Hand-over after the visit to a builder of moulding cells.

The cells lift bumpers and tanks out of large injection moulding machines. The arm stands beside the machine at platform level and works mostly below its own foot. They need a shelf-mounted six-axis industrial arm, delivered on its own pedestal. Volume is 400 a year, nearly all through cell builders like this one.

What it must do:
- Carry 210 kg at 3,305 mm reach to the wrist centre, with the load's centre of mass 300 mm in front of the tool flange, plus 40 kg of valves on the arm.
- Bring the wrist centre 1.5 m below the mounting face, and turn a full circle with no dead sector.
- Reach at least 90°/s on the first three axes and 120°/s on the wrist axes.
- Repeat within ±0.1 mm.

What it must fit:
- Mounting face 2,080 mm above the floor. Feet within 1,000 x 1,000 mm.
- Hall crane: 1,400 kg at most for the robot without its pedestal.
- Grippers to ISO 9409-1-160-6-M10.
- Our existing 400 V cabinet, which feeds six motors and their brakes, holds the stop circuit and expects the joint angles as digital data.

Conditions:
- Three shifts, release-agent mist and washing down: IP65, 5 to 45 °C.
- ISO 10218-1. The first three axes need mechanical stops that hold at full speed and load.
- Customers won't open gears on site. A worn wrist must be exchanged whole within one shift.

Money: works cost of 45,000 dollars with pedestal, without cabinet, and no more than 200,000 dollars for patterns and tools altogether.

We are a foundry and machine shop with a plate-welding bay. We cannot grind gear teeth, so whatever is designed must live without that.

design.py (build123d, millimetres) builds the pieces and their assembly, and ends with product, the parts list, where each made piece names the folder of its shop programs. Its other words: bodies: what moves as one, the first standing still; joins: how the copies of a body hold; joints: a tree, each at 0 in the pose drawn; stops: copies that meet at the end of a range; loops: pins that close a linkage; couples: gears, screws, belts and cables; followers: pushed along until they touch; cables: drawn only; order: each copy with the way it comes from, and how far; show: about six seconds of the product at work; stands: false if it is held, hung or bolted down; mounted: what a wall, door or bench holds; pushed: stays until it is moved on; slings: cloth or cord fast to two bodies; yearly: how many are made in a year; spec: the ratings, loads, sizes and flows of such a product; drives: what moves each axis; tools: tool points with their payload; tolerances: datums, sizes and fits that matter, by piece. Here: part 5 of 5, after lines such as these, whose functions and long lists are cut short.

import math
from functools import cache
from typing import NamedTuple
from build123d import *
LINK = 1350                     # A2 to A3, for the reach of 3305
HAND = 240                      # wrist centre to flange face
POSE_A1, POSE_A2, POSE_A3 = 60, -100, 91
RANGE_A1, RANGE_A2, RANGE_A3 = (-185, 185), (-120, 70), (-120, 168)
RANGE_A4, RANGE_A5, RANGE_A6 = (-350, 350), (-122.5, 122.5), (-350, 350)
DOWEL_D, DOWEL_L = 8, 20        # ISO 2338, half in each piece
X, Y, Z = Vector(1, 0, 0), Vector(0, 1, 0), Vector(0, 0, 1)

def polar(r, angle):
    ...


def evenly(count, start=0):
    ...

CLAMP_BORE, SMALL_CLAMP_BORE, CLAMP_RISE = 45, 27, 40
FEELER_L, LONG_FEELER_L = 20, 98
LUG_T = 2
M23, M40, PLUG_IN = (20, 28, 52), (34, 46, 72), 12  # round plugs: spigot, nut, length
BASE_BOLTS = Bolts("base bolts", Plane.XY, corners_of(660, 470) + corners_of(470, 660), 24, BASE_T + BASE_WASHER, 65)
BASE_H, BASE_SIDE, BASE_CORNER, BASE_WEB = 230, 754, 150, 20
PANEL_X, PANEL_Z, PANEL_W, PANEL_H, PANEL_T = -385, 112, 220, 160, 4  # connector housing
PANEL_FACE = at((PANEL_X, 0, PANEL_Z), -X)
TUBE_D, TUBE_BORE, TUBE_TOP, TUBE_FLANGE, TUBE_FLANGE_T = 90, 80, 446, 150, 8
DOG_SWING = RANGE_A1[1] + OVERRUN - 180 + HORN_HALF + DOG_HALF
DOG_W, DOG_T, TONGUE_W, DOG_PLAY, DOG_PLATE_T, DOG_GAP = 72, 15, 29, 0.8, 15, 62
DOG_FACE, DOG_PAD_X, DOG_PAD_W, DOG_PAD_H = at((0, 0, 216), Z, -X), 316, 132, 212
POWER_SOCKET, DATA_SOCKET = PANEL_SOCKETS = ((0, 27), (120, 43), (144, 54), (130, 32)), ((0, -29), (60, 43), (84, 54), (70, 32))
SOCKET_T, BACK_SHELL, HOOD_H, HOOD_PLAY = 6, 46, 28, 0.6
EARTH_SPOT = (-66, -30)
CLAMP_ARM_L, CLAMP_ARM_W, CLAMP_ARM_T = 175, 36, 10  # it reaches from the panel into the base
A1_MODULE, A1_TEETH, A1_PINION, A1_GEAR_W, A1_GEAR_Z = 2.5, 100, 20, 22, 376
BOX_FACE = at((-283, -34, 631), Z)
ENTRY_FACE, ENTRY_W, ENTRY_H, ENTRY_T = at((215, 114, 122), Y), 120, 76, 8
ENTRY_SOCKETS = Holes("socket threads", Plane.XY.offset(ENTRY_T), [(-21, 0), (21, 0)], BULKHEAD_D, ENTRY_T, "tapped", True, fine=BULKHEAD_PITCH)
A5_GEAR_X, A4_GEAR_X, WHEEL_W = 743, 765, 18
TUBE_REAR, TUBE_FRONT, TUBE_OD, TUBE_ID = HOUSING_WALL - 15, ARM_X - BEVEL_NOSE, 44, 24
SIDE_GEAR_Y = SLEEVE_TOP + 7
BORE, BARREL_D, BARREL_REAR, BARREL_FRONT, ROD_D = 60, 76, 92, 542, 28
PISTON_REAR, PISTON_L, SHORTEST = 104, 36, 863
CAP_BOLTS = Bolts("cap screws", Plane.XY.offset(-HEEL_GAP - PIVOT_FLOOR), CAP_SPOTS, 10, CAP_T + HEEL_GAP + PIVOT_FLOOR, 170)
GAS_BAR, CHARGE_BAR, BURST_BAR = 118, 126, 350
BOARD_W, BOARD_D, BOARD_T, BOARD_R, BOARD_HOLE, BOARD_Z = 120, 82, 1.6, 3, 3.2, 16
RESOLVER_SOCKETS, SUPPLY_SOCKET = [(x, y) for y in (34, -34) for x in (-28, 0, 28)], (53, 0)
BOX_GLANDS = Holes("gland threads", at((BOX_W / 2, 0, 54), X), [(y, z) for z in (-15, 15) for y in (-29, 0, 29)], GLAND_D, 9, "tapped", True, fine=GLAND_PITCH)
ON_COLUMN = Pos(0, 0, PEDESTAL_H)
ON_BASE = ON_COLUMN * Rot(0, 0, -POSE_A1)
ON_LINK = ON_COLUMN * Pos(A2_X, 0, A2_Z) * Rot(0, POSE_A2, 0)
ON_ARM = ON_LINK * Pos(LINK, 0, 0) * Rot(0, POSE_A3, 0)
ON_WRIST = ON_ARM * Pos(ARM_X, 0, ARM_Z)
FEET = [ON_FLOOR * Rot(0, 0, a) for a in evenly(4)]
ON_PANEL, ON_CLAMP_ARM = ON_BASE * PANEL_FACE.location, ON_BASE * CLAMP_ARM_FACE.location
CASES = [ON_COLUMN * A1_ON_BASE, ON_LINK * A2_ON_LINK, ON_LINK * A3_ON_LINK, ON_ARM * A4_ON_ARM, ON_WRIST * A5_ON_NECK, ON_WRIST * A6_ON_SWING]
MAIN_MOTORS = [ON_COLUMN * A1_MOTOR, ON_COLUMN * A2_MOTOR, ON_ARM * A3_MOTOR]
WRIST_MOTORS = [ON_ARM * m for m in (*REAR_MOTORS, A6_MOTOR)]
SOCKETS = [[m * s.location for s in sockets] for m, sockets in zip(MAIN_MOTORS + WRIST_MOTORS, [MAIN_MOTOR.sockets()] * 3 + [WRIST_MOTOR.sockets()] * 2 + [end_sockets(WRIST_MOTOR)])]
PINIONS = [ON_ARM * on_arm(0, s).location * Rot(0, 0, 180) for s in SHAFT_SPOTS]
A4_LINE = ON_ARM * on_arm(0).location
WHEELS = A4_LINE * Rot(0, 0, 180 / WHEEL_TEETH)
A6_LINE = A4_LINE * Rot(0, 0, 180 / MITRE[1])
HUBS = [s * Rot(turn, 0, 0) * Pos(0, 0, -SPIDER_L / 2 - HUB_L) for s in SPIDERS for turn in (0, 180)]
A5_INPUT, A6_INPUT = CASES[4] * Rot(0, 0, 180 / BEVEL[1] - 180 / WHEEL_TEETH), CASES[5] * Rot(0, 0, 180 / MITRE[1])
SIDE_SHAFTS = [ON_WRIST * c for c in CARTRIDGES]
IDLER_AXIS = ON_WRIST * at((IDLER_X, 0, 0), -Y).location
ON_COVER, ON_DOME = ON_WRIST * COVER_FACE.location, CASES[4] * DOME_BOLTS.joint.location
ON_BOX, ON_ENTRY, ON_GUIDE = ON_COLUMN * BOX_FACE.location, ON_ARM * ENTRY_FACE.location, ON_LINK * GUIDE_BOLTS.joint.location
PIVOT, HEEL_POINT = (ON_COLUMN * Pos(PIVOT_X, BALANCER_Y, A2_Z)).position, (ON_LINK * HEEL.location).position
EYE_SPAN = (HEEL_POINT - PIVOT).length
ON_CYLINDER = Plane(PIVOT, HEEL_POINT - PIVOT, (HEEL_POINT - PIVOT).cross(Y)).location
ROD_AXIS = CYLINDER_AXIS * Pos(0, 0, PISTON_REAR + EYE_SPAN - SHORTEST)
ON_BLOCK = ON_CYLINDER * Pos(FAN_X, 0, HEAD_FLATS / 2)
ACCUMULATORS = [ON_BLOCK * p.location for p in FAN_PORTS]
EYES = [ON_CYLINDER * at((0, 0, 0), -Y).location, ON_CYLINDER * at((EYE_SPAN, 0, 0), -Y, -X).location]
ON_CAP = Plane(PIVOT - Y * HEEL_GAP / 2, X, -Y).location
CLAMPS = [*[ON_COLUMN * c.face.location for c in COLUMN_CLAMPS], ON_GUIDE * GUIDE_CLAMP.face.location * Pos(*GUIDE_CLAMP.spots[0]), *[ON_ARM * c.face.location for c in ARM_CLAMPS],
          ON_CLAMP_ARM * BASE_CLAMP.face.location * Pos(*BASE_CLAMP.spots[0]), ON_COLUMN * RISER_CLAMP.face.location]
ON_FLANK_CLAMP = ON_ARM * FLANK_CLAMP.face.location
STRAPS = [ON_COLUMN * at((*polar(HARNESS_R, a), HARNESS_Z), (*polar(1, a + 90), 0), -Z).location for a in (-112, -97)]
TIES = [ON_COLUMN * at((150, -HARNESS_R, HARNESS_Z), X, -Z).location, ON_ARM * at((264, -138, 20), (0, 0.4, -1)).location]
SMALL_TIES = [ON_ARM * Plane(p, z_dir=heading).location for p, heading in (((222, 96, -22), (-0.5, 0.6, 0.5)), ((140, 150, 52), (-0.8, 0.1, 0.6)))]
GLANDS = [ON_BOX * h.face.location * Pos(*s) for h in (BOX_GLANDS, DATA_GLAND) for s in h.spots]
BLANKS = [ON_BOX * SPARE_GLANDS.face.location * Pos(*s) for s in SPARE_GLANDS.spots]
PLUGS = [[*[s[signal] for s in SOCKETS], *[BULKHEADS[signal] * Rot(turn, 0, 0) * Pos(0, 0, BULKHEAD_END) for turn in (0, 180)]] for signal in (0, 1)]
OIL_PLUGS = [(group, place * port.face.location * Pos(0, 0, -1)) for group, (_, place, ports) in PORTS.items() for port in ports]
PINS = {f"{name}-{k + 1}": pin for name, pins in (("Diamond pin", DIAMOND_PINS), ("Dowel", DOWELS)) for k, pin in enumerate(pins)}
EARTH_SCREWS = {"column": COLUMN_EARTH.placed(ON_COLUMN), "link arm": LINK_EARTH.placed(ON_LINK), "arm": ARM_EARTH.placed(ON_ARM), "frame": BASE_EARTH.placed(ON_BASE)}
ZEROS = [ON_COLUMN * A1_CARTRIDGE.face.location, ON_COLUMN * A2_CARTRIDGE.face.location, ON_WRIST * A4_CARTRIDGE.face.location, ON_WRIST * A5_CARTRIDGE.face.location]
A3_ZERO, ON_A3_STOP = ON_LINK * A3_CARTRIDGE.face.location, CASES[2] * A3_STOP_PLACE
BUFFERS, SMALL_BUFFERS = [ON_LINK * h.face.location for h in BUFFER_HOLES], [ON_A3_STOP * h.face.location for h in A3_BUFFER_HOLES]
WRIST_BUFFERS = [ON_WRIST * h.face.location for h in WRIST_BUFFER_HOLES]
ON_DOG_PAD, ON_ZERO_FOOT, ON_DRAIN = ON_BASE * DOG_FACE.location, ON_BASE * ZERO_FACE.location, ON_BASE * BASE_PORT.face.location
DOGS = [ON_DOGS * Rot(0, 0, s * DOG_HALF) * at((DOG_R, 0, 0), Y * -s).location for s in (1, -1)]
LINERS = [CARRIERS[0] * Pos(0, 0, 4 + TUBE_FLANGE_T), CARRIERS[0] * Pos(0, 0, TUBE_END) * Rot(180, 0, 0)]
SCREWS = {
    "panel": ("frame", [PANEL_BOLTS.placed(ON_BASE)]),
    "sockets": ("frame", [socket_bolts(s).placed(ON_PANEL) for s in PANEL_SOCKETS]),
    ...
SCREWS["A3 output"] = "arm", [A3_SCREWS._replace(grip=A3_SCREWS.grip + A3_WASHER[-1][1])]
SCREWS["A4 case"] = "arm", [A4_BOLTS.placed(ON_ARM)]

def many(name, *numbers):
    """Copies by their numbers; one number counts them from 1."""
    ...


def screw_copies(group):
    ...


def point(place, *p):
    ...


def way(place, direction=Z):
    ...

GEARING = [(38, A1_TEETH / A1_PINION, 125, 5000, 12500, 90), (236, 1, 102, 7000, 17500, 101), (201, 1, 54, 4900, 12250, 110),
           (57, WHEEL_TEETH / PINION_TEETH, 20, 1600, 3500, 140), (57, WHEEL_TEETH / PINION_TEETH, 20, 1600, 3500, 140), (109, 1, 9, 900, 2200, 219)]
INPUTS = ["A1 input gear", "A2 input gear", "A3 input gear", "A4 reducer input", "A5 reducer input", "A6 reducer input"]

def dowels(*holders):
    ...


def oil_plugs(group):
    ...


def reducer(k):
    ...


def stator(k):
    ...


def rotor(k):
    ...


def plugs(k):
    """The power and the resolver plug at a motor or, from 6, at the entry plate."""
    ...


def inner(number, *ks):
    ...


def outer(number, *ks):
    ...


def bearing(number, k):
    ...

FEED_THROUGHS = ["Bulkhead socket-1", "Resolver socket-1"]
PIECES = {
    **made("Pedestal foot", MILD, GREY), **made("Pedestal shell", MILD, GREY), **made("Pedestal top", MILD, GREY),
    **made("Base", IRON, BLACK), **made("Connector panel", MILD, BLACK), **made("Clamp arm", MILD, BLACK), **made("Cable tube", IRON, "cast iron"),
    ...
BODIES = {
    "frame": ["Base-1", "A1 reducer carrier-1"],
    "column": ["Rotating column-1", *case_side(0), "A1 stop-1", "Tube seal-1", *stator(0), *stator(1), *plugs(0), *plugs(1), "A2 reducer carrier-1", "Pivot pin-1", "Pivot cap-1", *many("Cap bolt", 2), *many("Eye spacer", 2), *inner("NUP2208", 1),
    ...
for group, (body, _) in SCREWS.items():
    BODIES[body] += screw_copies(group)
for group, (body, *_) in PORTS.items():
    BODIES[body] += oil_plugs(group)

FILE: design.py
PRESSED = [("Dust cap-1", "Filling valve-1"), ("Dust cap-2", "Breather-1"), ("Gauge dial-1", "Gauge-1"), ("Gauge hand-1", "Gauge dial-1"), ("Neck seal-1", "Neck-1"), *[(f"Pinion seal-{k}", "Wrist housing-1") for k in (1, 2)], ("Tube seal-1", "Rotating column-1"), ("Sealing cap-1", "Neck-1"), ("Idler pin-1", "Swing housing-1"), ("A4 wheel-1", "A4 reducer input-1"), ("A5 wheel-1", "A5 shaft-1"),
           ("Bevel gear-1", "A5 shaft-1"), ("Bevel gear-2", "A5 reducer input-1"), ("Mitre gear-1", "A6 shaft-1"), ("Mitre gear-4", "A6 reducer input-1"),
           ("Locating pin-1", "Pedestal top-1"), ("Sword pin-1", "Pedestal top-1"), *[(name, holder) for name, (holder, _) in PINS.items()], *[(f"Tube liner-{k}", "Cable tube-1") for k in (1, 2)],
           *[(f"Shear pin-{k + 1}", "Base-1" if k < 4 else "A3 reducer case-1") for k in range(8)], *[pair for k in (6, 7) for pair in zip(plugs(k), FEED_THROUGHS)], *[(f"{side} eye seal-{k}", f"Eye-{k}") for side in ("Outer", "Inner") for k in (1, 2)],
           *[(f"{INPUTS[k]}-1", rotor(k)) for k in range(3)], *[(p, stator(k)[0]) for k in range(6) for p in plugs(k)],
           *[(g, f"Cross shaft-{k}") for k in (1, 2) for g in (f"Mitre gear-{k + 1}", *inner("6202", 2 * k - 1, 2 * k))],
           *[(b, f"Bearing sleeve-{k}") for k in (1, 2) for b in outer("6202", 2 * k - 1, 2 * k)],
           *[(b, f"A{k + 3} pinion-1") for k in (1, 2) for b in inner("6205", 2 * k - 1, 2 * k)], *[(b, "Wrist housing-1") for b in outer("6205", 1, 2, 3, 4)],
           *[(b, "A5 shaft-1") for b in inner("6008", 1, 2) + outer("6804", 1)], (*outer("6902", 1), "Bevel gear-1"), (*inner("6804", 1), "A6 shaft-1"), *[(b, "Neck-1") for b in outer("6008", 2) + outer("6910", 1)], (*inner("6902", 1), "A6 shaft-1"), (*inner("6910", 1), "Bearing sleeve-1"),
           *[(b, "Idler pin-1") for b in inner("6201", 1, 2)], *[(b, "Idler-1") for b in outer("6201", 1, 2)], (*outer("NUP2208", 1), "Eye-1"), (*outer("22208", 1), "Eye-2")]
WELDED = [("Pedestal shell-1", "Pedestal shell-2"), *[(f"Pedestal shell-{k}", "Pedestal top-1") for k in (1, 2)], *[(f"Pedestal foot-{f}", f"Pedestal shell-{s}") for f, s in ((1, 1), (2, 1), (4, 1), (2, 2), (3, 2), (4, 2))],
          ("Cylinder bottom-1", "Cylinder barrel-1"), ("Zero bracket-1", "Zero foot-1"), ("Clamp arm-1", "Connector panel-1")]  # MAG fillet and butt welds
GLUED = [*[("Crash element-1", dog) for dog in many("Trailing dog", 2)], *[(tube, "Arm-1") for tube in many("Guard tube", 2)]]  # with two-part epoxy
HUB_SHAFTS = [*[c for k in range(2) for c in (rotor(k + 3), f"Drive shaft-{k + 1}", f"Drive shaft-{k + 1}", f"A{k + 4} pinion-1")], rotor(5), "A6 shaft-1"]
CLAMPED = [("Hose clip-1", "Bellows-1"), ("Rod clip-1", "Bellows-1"), *[(f"Coupling hub-{k + 1}", on) for k, on in enumerate(HUB_SHAFTS)]]
JOINS = [*[[*pair, "press"] for pair in PRESSED], *[[*pair, "weld"] for pair in WELDED], *[[*pair, "glue"] for pair in GLUED], *[[*pair, "clamp"] for pair in CLAMPED], ["Bellows-1", "Cylinder head-1", "press"], ["Bellows-1", "Piston rod-1", "press"]]


def hinge(name, on, moves, place, limits=None, pose=0, direction=Z, z=0):
    return {"name": name, "type": "hinge", "on": on, "moves": moves, "at": point(place, 0, 0, z), "axis": way(place, direction), **({"range": [v - pose for v in limits]} if limits else {})}


def spinning(name, on, place, z=0):
    return hinge(name, on, name, place, z=z)


SLIDE_IN, SLIDE_OUT = SHORTEST - EYE_SPAN - 2, SHORTEST - EYE_SPAN + BARREL_FRONT + 0.2 - PISTON_REAR - PISTON_L
JOINTS = [
    hinge("A1", "frame", "column", ON_COLUMN, RANGE_A1, POSE_A1, z=BASE_H + 70), hinge("A2", "column", "link arm", CASES[1], RANGE_A2, POSE_A2, z=-70), hinge("A3", "link arm", "arm", CASES[2], RANGE_A3, POSE_A3, z=-60),
    hinge("A4", "arm", "neck", CASES[3], RANGE_A4), hinge("A5", "neck", "swing", ON_WRIST, RANGE_A5, direction=Y), hinge("A6", "swing", "flange", CASES[5], RANGE_A6),
    hinge("cylinder", "column", "cylinder", EYES[0], (-5, 14)),
    {"name": "rod", "type": "slide", "on": "cylinder", "moves": "rod", "at": point(ROD_AXIS), "axis": way(ROD_AXIS), "range": [SLIDE_IN, SLIDE_OUT]},
    hinge("dog", "frame", "dog", ON_BASE, (-DOG_SWING, DOG_SWING), z=DOG_FACE.origin.Z + DOG_PLATE_T),
    spinning("A1 centre gear", "column", ON_COLUMN, A1_GEAR_Z), spinning("A1 rotor", "column", MAIN_MOTORS[0] * Rot(180, 0, 0)), spinning("A2 rotor", "column", MAIN_MOTORS[1]), spinning("A3 rotor", "arm", MAIN_MOTORS[2]),
    *[spinning(f"A{k + 4} rotor", "arm", WRIST_MOTORS[k]) for k in range(3)],
    spinning("A4 input", "arm", A4_LINE, A4_GEAR_X + 22), spinning("A5 shaft", "arm", A4_LINE, TUBE_REAR + 7), spinning("A5 input", "neck", CASES[4], -40),
    spinning("cross shaft", "swing", SIDE_SHAFTS[0], 60), spinning("idler", "swing", IDLER_AXIS, SIDE_GEAR_Y + 9), spinning("front shaft", "swing", SIDE_SHAFTS[1], 60), spinning("A6 input", "swing", CASES[5], -46),
]


def couple(follows, drive, ratio, follower, driver, unit=False):
    return {"follows": follows, "drive": drive, "ratio": ratio, "between": [follower, driver], **({"unit": True} if unit else {})}


# The A5 shaft passes through A4, and the A6 shaft through A4 and A5, so the controller adds those joints' shares to the two motors.
COUPLES = [
    couple("A1 centre gear", "A1", -GEARING[0][0], "A1 centre gear-1", "A1 reducer carrier-1", True), couple("A1 rotor", "A1 centre gear", -GEARING[0][1], "A1 input gear-1", "A1 centre gear-1"),
    *[couple(f"A{k + 1} {'rotor' if k < 3 else 'input'}", f"A{k + 1}", -GEARING[k][0], f"{INPUTS[k]}-1", f"A{k + 1} reducer {'case' if k in (1, 4) else 'carrier'}-1", True) for k in range(1, 6)],
    couple("A4 rotor", "A4 input", -GEARING[3][1], "A4 pinion-1", "A4 wheel-1"),
    couple("A5 shaft", "A5 input", -1, "Bevel gear-1", "Bevel gear-2"), couple("A5 rotor", "A5 shaft", -GEARING[4][1], "A5 pinion-1", "A5 wheel-1"),
    couple("front shaft", "A6 input", -1, "Mitre gear-3", "Mitre gear-4"), couple("idler", "front shaft", -1, "Idler-1", "Side gear-2"), couple("cross shaft", "idler", -1, "Side gear-1", "Idler-1"),
    couple("A6 rotor", "cross shaft", 1, "Mitre gear-1", "Mitre gear-2"),
]


def put(names, place=None, direction=Z, travel=60):
    names = [names] if isinstance(names, str) else names
    return {"put": names, **({"from": way(place, direction), "travel": travel} if place else {})}


def put_by(name, place, *moves):
    return {"put": [name], "path": [way(place, Vector(m)) for m in moves]}


def drive_in(group):
    bolts = SCREWS[group][1][0]
    return put(screw_copies(group), bolts.joint.location, Z, bolts.length + bolts.sunk + 3)


def slip_in(names, heads, middle, lift):
    """Screws or washers under an overhang: each comes from the side, away from the middle, and then along its axis."""
    outward = lambda head: (middle.inverse() * head).position
    return [{"put": [name], "path": [way(head, Z * lift), way(middle, Vector(outward(head).X, outward(head).Y).normalized() * 400)]} for name, head in zip(names, heads)]


def slip_screws(group):
    bolts = SCREWS[group][1][0]
    return slip_in(screw_copies(group), bolts.heads, bolts.joint.location, bolts.length + 2)


def aside(name, *steps):
    return {"group": name, "steps": list(steps)}


def each(name, numbers, places, travel=20):
    return [put(f"{name}-{k}", places[k - 1], Z, travel) for k in numbers]


def plug_up(group):
    return [put(name, OIL_PLUGS[int(name.rpartition("-")[2]) - 1][1], Z, 20) for name in oil_plugs(group)]


def pin_up(*holders):
    return [put(name, PINS[name][1], Z, 14) for name in dowels(*holders)]


def pinned_reducer(k, *more):
    return aside(f"A{k + 1} reducer", put(reducer(k)), *pin_up(*reducer(k)), *more)


def clamp_hub(n):
    """Hub n goes on its shaft, and the first of each coupling takes the spider."""
    return [put(f"Coupling hub-{n}", HUBS[n - 1], Z, 30), drive_in(f"hub {n}"), *([put(f"Coupling spider-{n // 2 + 1}", HUBS[n - 1], Z, 20)] if n % 2 else [])]


def fit_motor(k):
    place, parts = (MAIN_MOTORS + WRIST_MOTORS)[k], [*stator(k), rotor(k)]
    fitted = [put(parts, place, -Z, 260)] if k < 3 else [aside(f"A{k + 1} drive", put(parts), *clamp_hub(4 * k - 11)), put(f"@A{k + 1} drive", place, -Z, 260)]
    return [*fitted, drive_in(f"A{k + 1} motor"), *[put_by(name, plug, (0, 0, 38 if "power" in name else 14), (0, 150, 0) if k < 2 else (0, 0, 60) if k == 5 else (150, 0, 0)) for name, plug in zip(plugs(k), SOCKETS[k])]]


def sprung_in(*names):
    return [{"put": [name], "in_place": "opened"} for name in names]


def pinion_group(k):
    p = PINIONS[k - 1]
    return aside(f"pinion {k}", put(f"A{k + 3} pinion-1"), put(bearing("6205", 2 * k), p, -Z, 100), put(f"Pinion spacer-{k}", p, -Z, 90), put(bearing("6205", 2 * k - 1), p, -Z, 60), *sprung_in(f"Pinion circlip-{k}"))


def close_pinion(k):
    p = PINIONS[k - 1]
    return [*sprung_in(f"Housing circlip-{k}"), put(f"Pinion seal-{k}", p, -Z, 50), put(f"Key 6-{k}", p, X, 10), *clamp_hub(4 * k)]


def drive_shaft_group(k):
    return aside(f"drive shaft {k}", put(f"Drive shaft-{k}"), put(many("Key 6", 2 * k + 2, 2 * k + 3), PINIONS[k - 1], X, 10), *clamp_hub(4 * k - 2), *clamp_hub(4 * k - 1))


def cartridge_group(k):
    s = SIDE_SHAFTS[k - 1]
    return aside(f"cartridge {k}", put(f"Bearing sleeve-{k}"), put(f"Sleeve O-ring-{k}", s, -Z, 40), put(bearing("6202", 2 * k - 1), s, -Z, 20), put(f"Cross shaft-{k}", s, Z, 80), put(bearing("6202", 2 * k), s, Z, 40),
                 put(f"Gear spacer-{k}", s, Z, 30), put(f"Small shim-{k + 1}", s, -Z, 25), put(many("Key 5", 2 * k, 2 * k + 1), s, X, 10), put(f"Mitre gear-{k + 1}", s, -Z, 25))


def from_behind(name, lift):
    """A part of the A1 stop comes in under the column, and is lowered."""
    return put_by(name, ON_DOG_PAD, (0, 0, lift), (200, 0, 0))


def entry_plugs(k):
    return [put(name, places[k], Z, 14) for name, places in zip(plugs(k), PLUGS)]


def tied(name, count):
    return [{"put": [copy], "in_place": "tied"} for copy in many(name, count)]


# The A5 pin would stand in the fork's way: it is pressed afterwards, through the round housing, with the anvil behind it on the neck's shank
PRESS_A4_PIN, PRESS_A5_PIN = pin_up("Neck-1")
ORDER = [
    put(many("Pedestal foot", 4)), *each("Pedestal shell", (1, 2), FEET), put("Pedestal top-1", ON_BASE), put(many("Washer M16", 16), ON_BASE), put(many("Anchor", 16), ON_BASE), put(["Locating pin-1", "Sword pin-1"], ON_BASE),
    pinned_reducer(0), pinned_reducer(1), pinned_reducer(2, put(many("Shear pin", 5, 6, 7, 8), CASES[2], Z, 20)),
    aside("base", put("Base-1"), put(many("Shear pin", 4), ON_BASE, Z, 20), *pin_up("Base-1"), put("Drain valve-1", ON_DRAIN, Z, 14)),
    aside("dogs", put("Crash element-1"), *[put(f"Trailing dog-{k + 1}", dog, -Z, 10) for k, dog in enumerate(DOGS)]), aside("zero bracket", put("Zero foot-1"), put("Zero bracket-1", ON_BASE)),
    aside("tube", put("Cable tube-1"), put("Tube O-ring-1", ON_COLUMN, Z, 230), *each("Tube liner", (1, 2), LINERS, 115)),
    aside("panel", put("Connector panel-1"), put("Clamp arm-1", ON_PANEL, -Z, 10), put("Earth screw-1", ON_PANEL), put("Earth nut-1", ON_PANEL, -Z, 20),
          put(["Power socket-1", "Data socket-1"], ON_PANEL, -Z, 40), drive_in("sockets"), put("Cable clamp-7", CLAMPS[6], Z, 14)),
    aside("turntable", put("Rotating column-1"), *pin_up("Rotating column-1"), put("Tube seal-1", ON_COLUMN, -Z), put("@A1 reducer", ON_COLUMN, -Z, 130), drive_in("A1 case"), put("A1 stop-1", ON_COLUMN, -Z), drive_in("stop"),
          put("@tube", ON_COLUMN, -Z, 250), drive_in("tube"), put("@base", ON_COLUMN, -Z), drive_in("A1 output"), *plug_up("column"),
          put("Earth lug-1", ON_COLUMN, Z, 10), drive_in("column earth"), put("Earth lug-4", ON_BASE, -Z, 10), drive_in("frame earth"), put("Cable clamp-8", ON_COLUMN, Z, 14),
          from_behind("Dog plate-1", DOG_PLATE_T), from_behind("@dogs", DOG_PLATE_T), put(many("Dog spacer", 4), ON_DOG_PAD, X, 80), from_behind("Dog plate-2", DOG_PLATE_T), drive_in("dog plate"),
          from_behind("@zero bracket", DOWEL_L / 2 + 1), drive_in("zero foot"), put("@panel", ON_PANEL, Z, CLAMP_ARM_L + 25), drive_in("panel")),
    put("@turntable", ON_BASE), *slip_in(many("Washer M24", 8), BASE_BOLTS.placed(ON_BASE).heads, ON_BASE, 10),
    *slip_in(many("Base bolt", 8), BASE_BOLTS.placed(ON_BASE).heads, ON_BASE, 70), *fit_motor(0),
    aside("guide", put("Cable guide-1"), put("Cable clamp-4", ON_GUIDE, Z, 14)), aside("A3 stop", put("A3 stop-1"), *each("Small buffer", (1, 2), SMALL_BUFFERS, 14)),
    aside("link arm", put("Link arm-1"), put("@A2 reducer", ON_LINK, Y, 90), drive_in("A2 case"), put("@A3 reducer", ON_LINK, Y, 70), drive_in("A3 case"), put("@A3 stop", ON_LINK, Y), drive_in("A3 stop"),
          *each("Buffer", (1, 2), BUFFERS, 14), put("Long zero cartridge-1", A3_ZERO, Z, LONG_FEELER_L + 4), *plug_up("link"), put("Earth lug-2", ON_LINK, -Y, 10), drive_in("link arm earth"),
          put_by("@guide", ON_GUIDE, (0, 0, 6), (-200, 0, 0)), drive_in("guide")),
    put("@link arm", ON_COLUMN, -Y, 80), drive_in("A2 output"), *fit_motor(1),
    aside("arm", put("Arm-1"), put(many("Guard tube", 2), ON_ARM, -X, 820), *plug_up("arm")),
    put("@arm", ON_ARM, Y, 80), put(many("Washer M12", 16), ON_ARM, Y, 20), drive_in("A3 output"), *fit_motor(2),
    pinion_group(1), pinion_group(2), drive_shaft_group(1), drive_shaft_group(2),
    aside("A5 shaft", put("A5 shaft-1"), put("Key 8-1", WHEELS, X, 10), put("A5 wheel-1", WHEELS, -Z, 45), put("Support ring-1", WHEELS, -Z, 25), put(bearing("6008", 1), A4_LINE, -Z, 20),
          put("A6 shaft-1", A4_LINE, -Z, 490), put(bearing("6804", 1), A4_LINE, -Z, 30), put("Key 6-3", A6_LINE, X, 10), *clamp_hub(10)),
    aside("bevel", put("Bevel gear-1"), put(bearing("6902", 1), A4_LINE, Z, 30)),
    pinned_reducer(3, put("A4 wheel-1", WHEELS, -Z, 25)),
    pinned_reducer(4, put("Large shim-2", CASES[4], Z, 40), put_by("Key 8-3", A5_INPUT, (4.5, 0, 0), (0, 0, 40)), put("Bevel gear-2", CASES[4], Z, 35), put("Dome O-ring-1", CASES[4], -Z, 15)),
    pinned_reducer(5, put("Small shim-4", CASES[5], -Z, 25), put("Key 5-6", A6_INPUT, X, 10), put("Mitre gear-4", CASES[5], -Z, 25)),
    aside("neck", put("Neck-1"), PRESS_A4_PIN), cartridge_group(1), cartridge_group(2), aside("idler", put("Idler-1"), put(bearing("6201", 1), ON_COVER, -Z, 15), put(bearing("6201", 2), ON_COVER, Z, 15)),
    # The wrist is built on a bench, one mesh at a time, while the pinions can still be turned by hand. It goes on and comes off full of oil, with its A6 motor, by the ring of long screws
    aside("wrist", put("Wrist housing-1"), *pin_up("Wrist housing-1"), put("@pinion 1", A4_LINE, -Z, 130), put("@A5 shaft", A4_LINE, Z, 140), put("@pinion 2", A4_LINE, -Z, 130), *close_pinion(1), *close_pinion(2),
          put("@A4 reducer", A4_LINE, Z, 450), drive_in("A4 case"), put("@neck", A4_LINE, Z, 330), *slip_screws("A4 output"),
          put(bearing("6008", 2), A4_LINE, Z, 170), *sprung_in("Neck circlip-1"), put("Large shim-1", A4_LINE, Z, 150), put_by("Key 8-2", WHEELS, (5, 0, 0), (0, 0, 130)), put("@bevel", A4_LINE, Z, 150),
          put("Small shim-1", A4_LINE, Z, 90), put_by("Key 5-1", A6_LINE, (3.5, 0, 0), (0, 0, 90)), put("Mitre gear-1", A4_LINE, Z, 90), put("Sealing cap-1", A4_LINE, Z, 15),
          put(bearing("6910", 1), ON_WRIST, -Y, 25), put("Neck seal-1", ON_WRIST, -Y, 15), *plug_up("neck"), put("Swing housing-1", ON_WRIST, X, 250), {**PRESS_A5_PIN, "travel": 80},
          # The cross sleeve centres the swing housing on A5, within the play of the reducer's pilot, before the case is screwed to it
          put("@A5 reducer", ON_WRIST, Y, 100), *slip_screws("A5 output"), put("@cartridge 1", ON_COVER, Z, 105), put("@cartridge 2", ON_COVER, Z, 105), drive_in("sleeves"), drive_in("A5 case"),
          put("Dome cover-1", ON_DOME, Z, 20), drive_in("dome"), put(many("Side gear", 2), ON_COVER, Z, 35), put("Idler pin-1", ON_COVER, Z, 50),
          put("@idler", ON_COVER, Z, 40), put(many("End washer", 2), ON_COVER, Z, 10), drive_in("cross shaft end"), drive_in("front shaft end"), put("Cover O-ring-1", ON_COVER, Z, 10), put("Side cover-1", ON_COVER, Z, 20), drive_in("cover"),
          put("@A6 reducer", CASES[5], Z, 55), drive_in("A6 case"), put("Tool flange-1", CASES[5], Z, 25), drive_in("A6 output"), *fit_motor(5),
          *plug_up("housing"), *plug_up("swing"), *plug_up("dome"), *each("Zero cartridge", (3, 4), ZEROS, FEELER_L + 4), *each("Wrist buffer", (1, 2), WRIST_BUFFERS, 14)),
    put("@wrist", A4_LINE, Z, 340), *slip_screws("wrist"), put("@drive shaft 1", A4_LINE, -Z, 820), put("@drive shaft 2", A4_LINE, -Z, 820), *fit_motor(3), *fit_motor(4),
    aside("entry plate", put("Entry plate-1"), put(FEED_THROUGHS, ON_ENTRY, Z, 25), *entry_plugs(7)),
    put("Entry O-ring-1", ON_ENTRY), put("@entry plate", ON_ENTRY, Z, 90), drive_in("entry"), *entry_plugs(6), put("Earth lug-3", ON_ARM, -Y, 10), drive_in("arm earth"),
    aside("piston", put("Piston rod-1"), put("Piston O-ring-1", ROD_AXIS, -Z, 35), put("Piston-1", ROD_AXIS, -Z, 40), put("Piston seal-1", ROD_AXIS, -Z, 30), *sprung_in(*many("Piston guide ring", 2))),
    aside("head", put("Cylinder head-1"), *sprung_in("Rod guide ring-1"), put("Rod seal-1", ROD_AXIS, Z, 30), put("Wiper-1", ROD_AXIS, Z, 20)),
    aside("counterbalance", put("Cylinder barrel-1"), put("Cylinder bottom-1", ROD_AXIS, -Z, 20), put("Eye-1", ROD_AXIS, -Z, 30), put("Barrel seal-1", ROD_AXIS, Z, 15), put("@piston", ROD_AXIS, Z, 450), put("@head", ROD_AXIS, Z, 320),
          put("Bellows-1", ROD_AXIS, Z, 200), put("Hose clip-1", ROD_AXIS, Z, 200), put("Rod clip-1", ROD_AXIS, Z, 70), put("Eye-2", ROD_AXIS, Z, 30), put(bearing("NUP2208", 1), EYES[0], Z, 45), put(bearing("22208", 1), EYES[1], Z, 45),
          put(many("Inner eye seal", 2), EYES[0], -Z, 15), put(many("Outer eye seal", 2), EYES[0], Z, 15),
          put(many("Eye spacer", 1, 3), EYES[0], -Z, 25), put(many("Eye spacer", 2, 4), EYES[0], Z, 25), put("Breather-1", ON_CYLINDER, Z, 15), put("Dust cap-2", ON_CYLINDER, Z, 15)),
    {**put("@counterbalance", ON_CYLINDER, -Y, 300), "turn": {"at": list((PIVOT + HEEL_POINT) / 2), "axis": [0, 1, 0], "angle": 16}}, put("Heel pin-1", EYES[1], Z, 180), put("Heel plate-1", EYES[1], Z, 45), drive_in("heel"),
    put("Pivot pin-1", ON_CAP, Z, 135), put("Pivot cap-1", ON_CAP, Z, 20), put(many("Cap bolt", 2), ON_CAP, Z, CAP_BOLTS.length + 5),
    aside("manifold", put("Manifold-1"), put("Manifold seal-1", ON_BLOCK, -Z, 10), *each("Accumulator", (1, 3), ACCUMULATORS, 15), put("Burst disc-1", ON_BLOCK, Y, 15),
          put("Filling valve-1", ON_BLOCK, -Y, 15), put("Dust cap-1", ON_BLOCK, -Y, 15), put(["Gauge-1", "Gauge dial-1", "Gauge hand-1"], ON_BLOCK, -Y, 15)),
    put_by("@manifold", ON_BLOCK, (0, 0, 4), (0, -260, 0)), drive_in("block"), put("Accumulator-2", ON_BLOCK, Z, 15),

    put("Electronics box-1", ON_BOX), drive_in("box"), put("Resolver board-1", ON_BOX, Z, 90), drive_in("board"), *each("Cable gland", range(1, 8), GLANDS, 10), *each("Blanking plug", (1, 2), BLANKS, 10),
    put("Lid O-ring-1", ON_BOX), put("Box lid-1", ON_BOX), drive_in("lid"),
    *each("Cable clamp", (1, 2, 3, 5, 6), CLAMPS, 14), put("Small cable clamp-1", ON_FLANK_CLAMP, Z, 14), *tied("Cable strap", 2), *tied("Cable tie", 2), *tied("Small cable tie", 2),
    *each("Zero cartridge", (1, 2), ZEROS, FEELER_L + 4),
]

# Supply rails, all from the cabinet, whose two-channel stop circuit cuts the six drives and lets the brakes close:
#   motors   six fused drive outputs, 3 x 400 V; 21 A (64 peak) for A1 to A3, on 70 A contacts and M40 plugs; 9 A (24 peak) for A4 to A6, on 30 A M23 plugs; power socket -> one power cable a motor (4 x 4 mm2)
#   brakes   24 V, 1.2 A each, from the cabinet's brake outputs; a screened pair in each power cable
#   logic    24 V, 0.3 A; data socket -> data cable -> resolver board J1 and its fuse F1; it makes its own 15 V, 5 V and 3.3 V, and sends all six angles over RS-485 every 125 us
#   sensors  resolver and winding thermistor of A1 to A6 -> one resolver cable of screened pairs a motor, on M23 plugs of signal coding -> resolver board J2 to J7
#   A6       its two cables end in plugs on the entry plate; two short leads with a plug at each end go on to the motor
#   earth    earth screw of the connector panel -> green-yellow leads -> earth screws of base, column, link arm and arm; each motor also has a core in its power cable;
#            the pedestal is bonded by the base's bare machined face and eight bolts
FRAMES = {"frame": ON_BASE, "column": ON_COLUMN, "link arm": ON_LINK, "arm": ON_ARM}
POWER_D, SIGNAL_D, EARTH_D = 13, 8, 6
STRANDS = {**{f"power {k + 2}": polar(9.4, a) for k, a in enumerate(evenly(4))}, **{f"signal {k + 2}": polar(16.6, a) for k, a in enumerate(evenly(4, 45))}, "earth": polar(19.2, 180)}
FLANK_STRANDS = {"power 3": (0, 6.6), "power 4": (0, -6.6), "signal 3": (8.4, 0), "signal 4": (-8.4, 0)}
RISER = {**{f"power {k}": polar(13.2, a) for k, a in enumerate(evenly(6))}, "data": (0, 0), "earth": polar(19.4, 150)}


def via(body, p, direction):
    return [body, point(FRAMES[body], *p), way(FRAMES[body], Vector(direction).normalized())]


def along(body, place, z, sign=1):
    return [body, point(place, 0, 0, z), way(place, Z * sign)]


def through_clamp(body, k, sign):
    return [body, point(CLAMPS[k], 0, 0, CLAMP_RISE), way(CLAMPS[k], X * sign)]


def strand(path, offset, twist=28, side=Z):
    """One cable of a bundle, laid round the bundle's middle line."""
    out = []
    for k, (body, p, direction) in enumerate(path):
        d = Vector(direction).normalized()
        side = (side - d * side.dot(d)).normalized()
        u, v = tuple(Vector(offset).rotate(Axis.Z, twist * k))[:2]
        out.append([body, list(Vector(p) + side * u + d.cross(side) * v), direction])
    return out


TO_LINK = [via("column", (-185, 0, 474), (-1, 0, -0.15)), via("column", (-270, -4, 462), (-1, -0.15, -0.3)), via("column", (-326, -96, 418), (0.05, -1, -0.2)), through_clamp("column", 0, 1), along("column", STRAPS[0], 0),
           through_clamp("column", 1, 1), through_clamp("column", 2, 1), via("column", (432, -360, 430), (0.9, -0.7, 0.2)), via("link arm", (-68, -392, 106), (0.2, -0.1, -1)), via("link arm", (-8, -274, -24), (0.8, 1, -0.4))]
# In the link arm the bundle lies in waves, from which the loop over A3 draws what it needs
WAVES = [via("link arm", (x, -300, z), X) for x, z in ((300, -110), (570, 65), (840, -70), (1110, 40))]
HARNESS = [*TO_LINK, through_clamp("link arm", 3, 1), *WAVES, via("link arm", (LINK - 10, -322, -22), (1, -0.15, -0.4)),
           via("arm", (110, -300, 160), (0.6, 0.5, 0.6)), via("arm", (220, -170, 216), (1, 0.4, -0.5)), through_clamp("arm", 4, -1), along("arm", TIES[1], 0), through_clamp("arm", 5, 1)]
FLANK = [*[along("arm", tie, 0) for tie in SMALL_TIES], ["arm", point(ON_FLANK_CLAMP, 0, 0, CLAMP_RISE), way(ON_FLANK_CLAMP, -X)]]
BEHIND_ARM = {3: [((-132, 142, 8), (-0.8, -0.2, -0.4)), ((-192, -4, 46), (0, -0.4, 0.8))], 4: [((-152, 162, 106), (-0.2, -0.3, -0.9)), ((-204, 90, 74), (-0.7, -0.7, 0.5))]}


# Through A1 the bundle is laid straight with A1 at 0, and hangs slack for 700 between a clamp in the base and one in the column: 265 degrees a metre, on cable rated for 360
THROUGH_A1 = [through_clamp("frame", 6, 1), via("frame", (-105, 0, 84), X), via("frame", (0, 0, 196), Z), via("column", (0, 0, TUBE_TOP + 8), Z), through_clamp("column", 7, -1)]


def riser(name):
    return strand(THROUGH_A1, RISER[name], POSE_A1 / (len(THROUGH_A1) - 1), Vector(way(ON_BASE, Y)))


def from_base(name):
    """From the socket's back shell, through both clamps and the cable tube."""
    u, v = RISER[name]
    (_, below), *_ = DATA_SOCKET if name == "data" else POWER_SOCKET
    return [via("frame", (PANEL_X - PANEL_T + BACK_SHELL, -v * 2.4, PANEL_Z - below + u / 2), X), *riser(name)]


def on_board(socket, sign):
    return along("column", ON_BOX * Pos(*socket), BOARD_Z + BOARD_T, sign)


def from_box(k):
    """From the resolver board, through its gland and down into the column."""
    y = BOX_FACE.origin.Y + BOX_GLANDS.spots[k][0]
    return [on_board(RESOLVER_SOCKETS[k], 1), along("column", GLANDS[k], -12), along("column", GLANDS[k], 26), via("column", (-104, y * 0.6, 712 + 12 * (k // 3)), (1, 0, 0.3)), via("column", (-36 + 11 * (k // 3), y * 0.6, 650), -Z)]


def plugged(body, place, size=M23, sign=-1):
    """Into a plug, or out of it."""
    return [along(body, place, z, sign) for z in (size[2] + 8, size[2] - 20)[::-sign]]


def into_plug(k, signal):
    body = "column" if k < 2 else "arm"
    return plugged(body, SOCKETS[k][signal], M40 if k < 3 and not signal else M23)


def in_arm(k, signal):
    """From the last clamp to the motor's plug."""
    if k == 2:
        return [via("arm", (176, 80 + 50 * signal, -78), (-0.5, 0.5, -0.5)), *into_plug(k, signal)]
    if k == 5:
        x = ENTRY_FACE.origin.X + ENTRY_SOCKETS.spots[signal][0]
        return [via("arm", (296 + 30 * signal, 136, -52), (-0.3, 1, -0.7)), via("arm", (x, 252, 92), (0, -0.5, 1)), *plugged("arm", PLUGS[signal][6])]
    bends = [via("arm", (x, y + beside * signal, z), heading) for ((x, y, z), heading), beside in zip(BEHIND_ARM[k], (14, -30))]
    return [*strand(FLANK, FLANK_STRANDS[f"{'signal' if signal else 'power'} {k}"], 0), *bends, *into_plug(k, signal)]


def a6_lead(signal):
    """From the entry plate to the motor, with slack to draw the plate out."""
    bends = [((244, -32, 56), (1, -0.1, -0.7)), ((294, -22, 58), (1, 0.3, 0.9))] if signal else [((212, -38, 84), (1, -0.6, -0.7)), ((266, -36, 68), (1, 0.5, 0.1))]
    return [*plugged("arm", PLUGS[signal][7], sign=1), *[via("arm", *bend) for bend in bends], *into_plug(5, signal)]


def cable(d, finish, *runs):
    return {"d": d, "finish": finish, "through": [p for run in runs for p in run]}


def to_shoulder(signal):
    y = 128 + 18 * signal
    return [via("column", (110, y, 560), X), via("column", (420, y - 30, 500), (1, 0, -0.3)), via("column", (610, 130 + 12 * signal, 422), (1, 0.8, 0.5)), *into_plug(1, signal)]


def on_lug(body, sign):
    return along(body, EARTH_SCREWS[body].joint.location * Pos(13), LUG_T, sign)


SHEATH, EARTH_SHEATH = "#3b3e43 rubber", "#a9c93a plastic"
CABLES = [
    cable(POWER_D, SHEATH, from_base("power 0"), [via("column", (-148, 50, 574), (0, 1, 0.6)), via("column", (-82, 138, 558), (1, 0.3, -0.5)), via("column", (42, 140, 578), (0.7, -1, 1))], into_plug(0, 0)),
    cable(POWER_D, SHEATH, from_base("power 1"), [via("column", (-146, 56, 528), (0, 1, 0.1)), via("column", (-74, 120, 542), (1, 0.1, 0.1))], to_shoulder(0)),
    *[cable(POWER_D, SHEATH, from_base(f"power {k}"), strand(HARNESS, STRANDS[f"power {k}"]), in_arm(k, 0)) for k in range(2, 6)],
    cable(POWER_D, SHEATH, a6_lead(0)), cable(SIGNAL_D, SHEATH, a6_lead(1)),
    cable(SIGNAL_D, SHEATH, from_box(0)[:4], [via("column", (-26, 96, 754), (0.9, 0.6, -0.4))], into_plug(0, 1)),
    cable(SIGNAL_D, SHEATH, from_box(1), [via("column", (4, 96, 580), (0.6, 1, -0.2))], to_shoulder(1)),
    *[cable(SIGNAL_D, SHEATH, from_box(k), [via("column", (-76, -66 + 10 * (k - 2), 584), (-0.8, 0, -1))], strand(HARNESS, STRANDS[f"signal {k}"]), in_arm(k, 1)) for k in range(2, 6)],
    cable(SIGNAL_D, SHEATH, from_base("data"), [via("column", (-128, 14, 566), (0.1, 0.3, 1)), via("column", (-46, 50, 660), (0.2, 0, 1)), via("column", (-100, 50, 748), -X), via("column", (-205, 88, 700), (-1, 0, -0.2)), along("column", GLANDS[6], 26, -1), along("column", GLANDS[6], -12, -1), on_board(SUPPLY_SOCKET, -1)]),
    cable(EARTH_D, EARTH_SHEATH, [via("frame", tuple(PANEL_FACE.from_local_coords((*EARTH_SPOT, -12))), X), via("frame", (-270, -62, 120), (1, 0, -0.5)), via("frame", (-110, -90, 46), X),
                                  via("frame", (40, 10, 40), Y), via("frame", (-50, 100, 120), (-0.2, 0, 1)), on_lug("frame", -1)]),  # slack enough to draw the panel out
    cable(EARTH_D, EARTH_SHEATH, [via("frame", tuple(PANEL_FACE.from_local_coords((*EARTH_SPOT, -12))), X)], riser("earth"), [via("column", (-130, 12, 548), (0, 0.7, 0.4)), via("column", (-36, 74, 460), (-0.2, 0, -1)), on_lug("column", -1)]),
    cable(EARTH_D, EARTH_SHEATH, [on_lug("column", 1), via("column", (-110, 40, 466), (-1, -0.5, 0))], strand(HARNESS, STRANDS["earth"])[:len(TO_LINK)], [on_lug("link arm", -1)]),
    cable(EARTH_D, EARTH_SHEATH, [on_lug("link arm", 1)], strand(HARNESS, STRANDS["earth"])[len(TO_LINK) + 1:-2], [via("arm", (216, -150, 84), (-0.4, 0, -1)), on_lug("arm", -1)]),
]


product = {
    "name": "Shelf-mounted six-axis robot, 210 kg, 3305 mm reach, on its pedestal",
    "yearly": 400,
    "pieces": PIECES,
    "bodies": BODIES,
    "joins": JOINS,
    "joints": JOINTS,
    "stops": [{"joint": "rod", "at": SLIDE_IN, "between": ["Piston-1", "Cylinder bottom-1"]}, {"joint": "rod", "at": SLIDE_OUT, "between": ["Piston-1", "Cylinder head-1"]},
              *[{"joint": "dog", "at": s * DOG_SWING, "between": [dog, "Dog plate-1"]} for s, dog in zip((1, -1), many("Trailing dog", 2))]],
    "followers": [{"joint": "dog", "between": [dog, "A1 stop-1"], "pushed": True} for dog in many("Trailing dog", 2)],
    "slings": [["Bellows-1", "cylinder", "rod"]],
    "loops": [{"between": ["rod", "link arm"], "at": list(HEEL_POINT), "axis": [0, 1, 0]}],
    "couples": COUPLES,
    "drives": [{"joint": f"A{k + 1}", "by": [stator(k)[0], rotor(k)], "rated": rated, "peak": peak, "speed": speed, "brake": True, **({"with": f"A{k}"} if k > 3 else {})} for k, (*_, rated, peak, speed) in enumerate(GEARING)],
    "tools": [{"on": "Tool flange-1", "at": point(ON_WRIST, HAND, 0, 0), "payload_kg": 210}],
    # The holes for these pieces' pins are reamed through the outer one, with it screwed on
    "tolerances": {"together": [["Base", "Dog plate"], ["Base", "Zero foot"]]},
    "cables": CABLES,
    "order": ORDER,
    "show": [{"move": {"A1": -50, "A2": 40, "A3": -15, "A5": 55}, "seconds": 1.3}, {"move": {"A2": 125, "A3": -45, "A5": 20, "A6": 90}, "seconds": 1.5}, {"move": {"A2": 30, "A3": -10, "A5": 60}, "seconds": 1.3},
             {"move": {"A1": 60, "A2": 55, "A3": -35, "A4": 90, "A5": -70, "A6": -120}, "seconds": 1.9}, {"move": {"A1": 0, "A2": 0, "A3": 0, "A4": 0, "A5": 0, "A6": 0}, "seconds": 1.3}],
    "stands": False,
    "mounted": [*many("Pedestal foot", 4), *many("Anchor", 16)],
    "spec": {"grams": 1266000 + 640000, "volts": 400, "ip": 65, "mates": [["Tool flange-1", "PCD 160"]],
             "loads": [{"on": "Tool flange-1", "newtons": 2060, "way": [0, 0, -1]}, {"in": "Cylinder barrel-1", "bar": BURST_BAR}]},
}
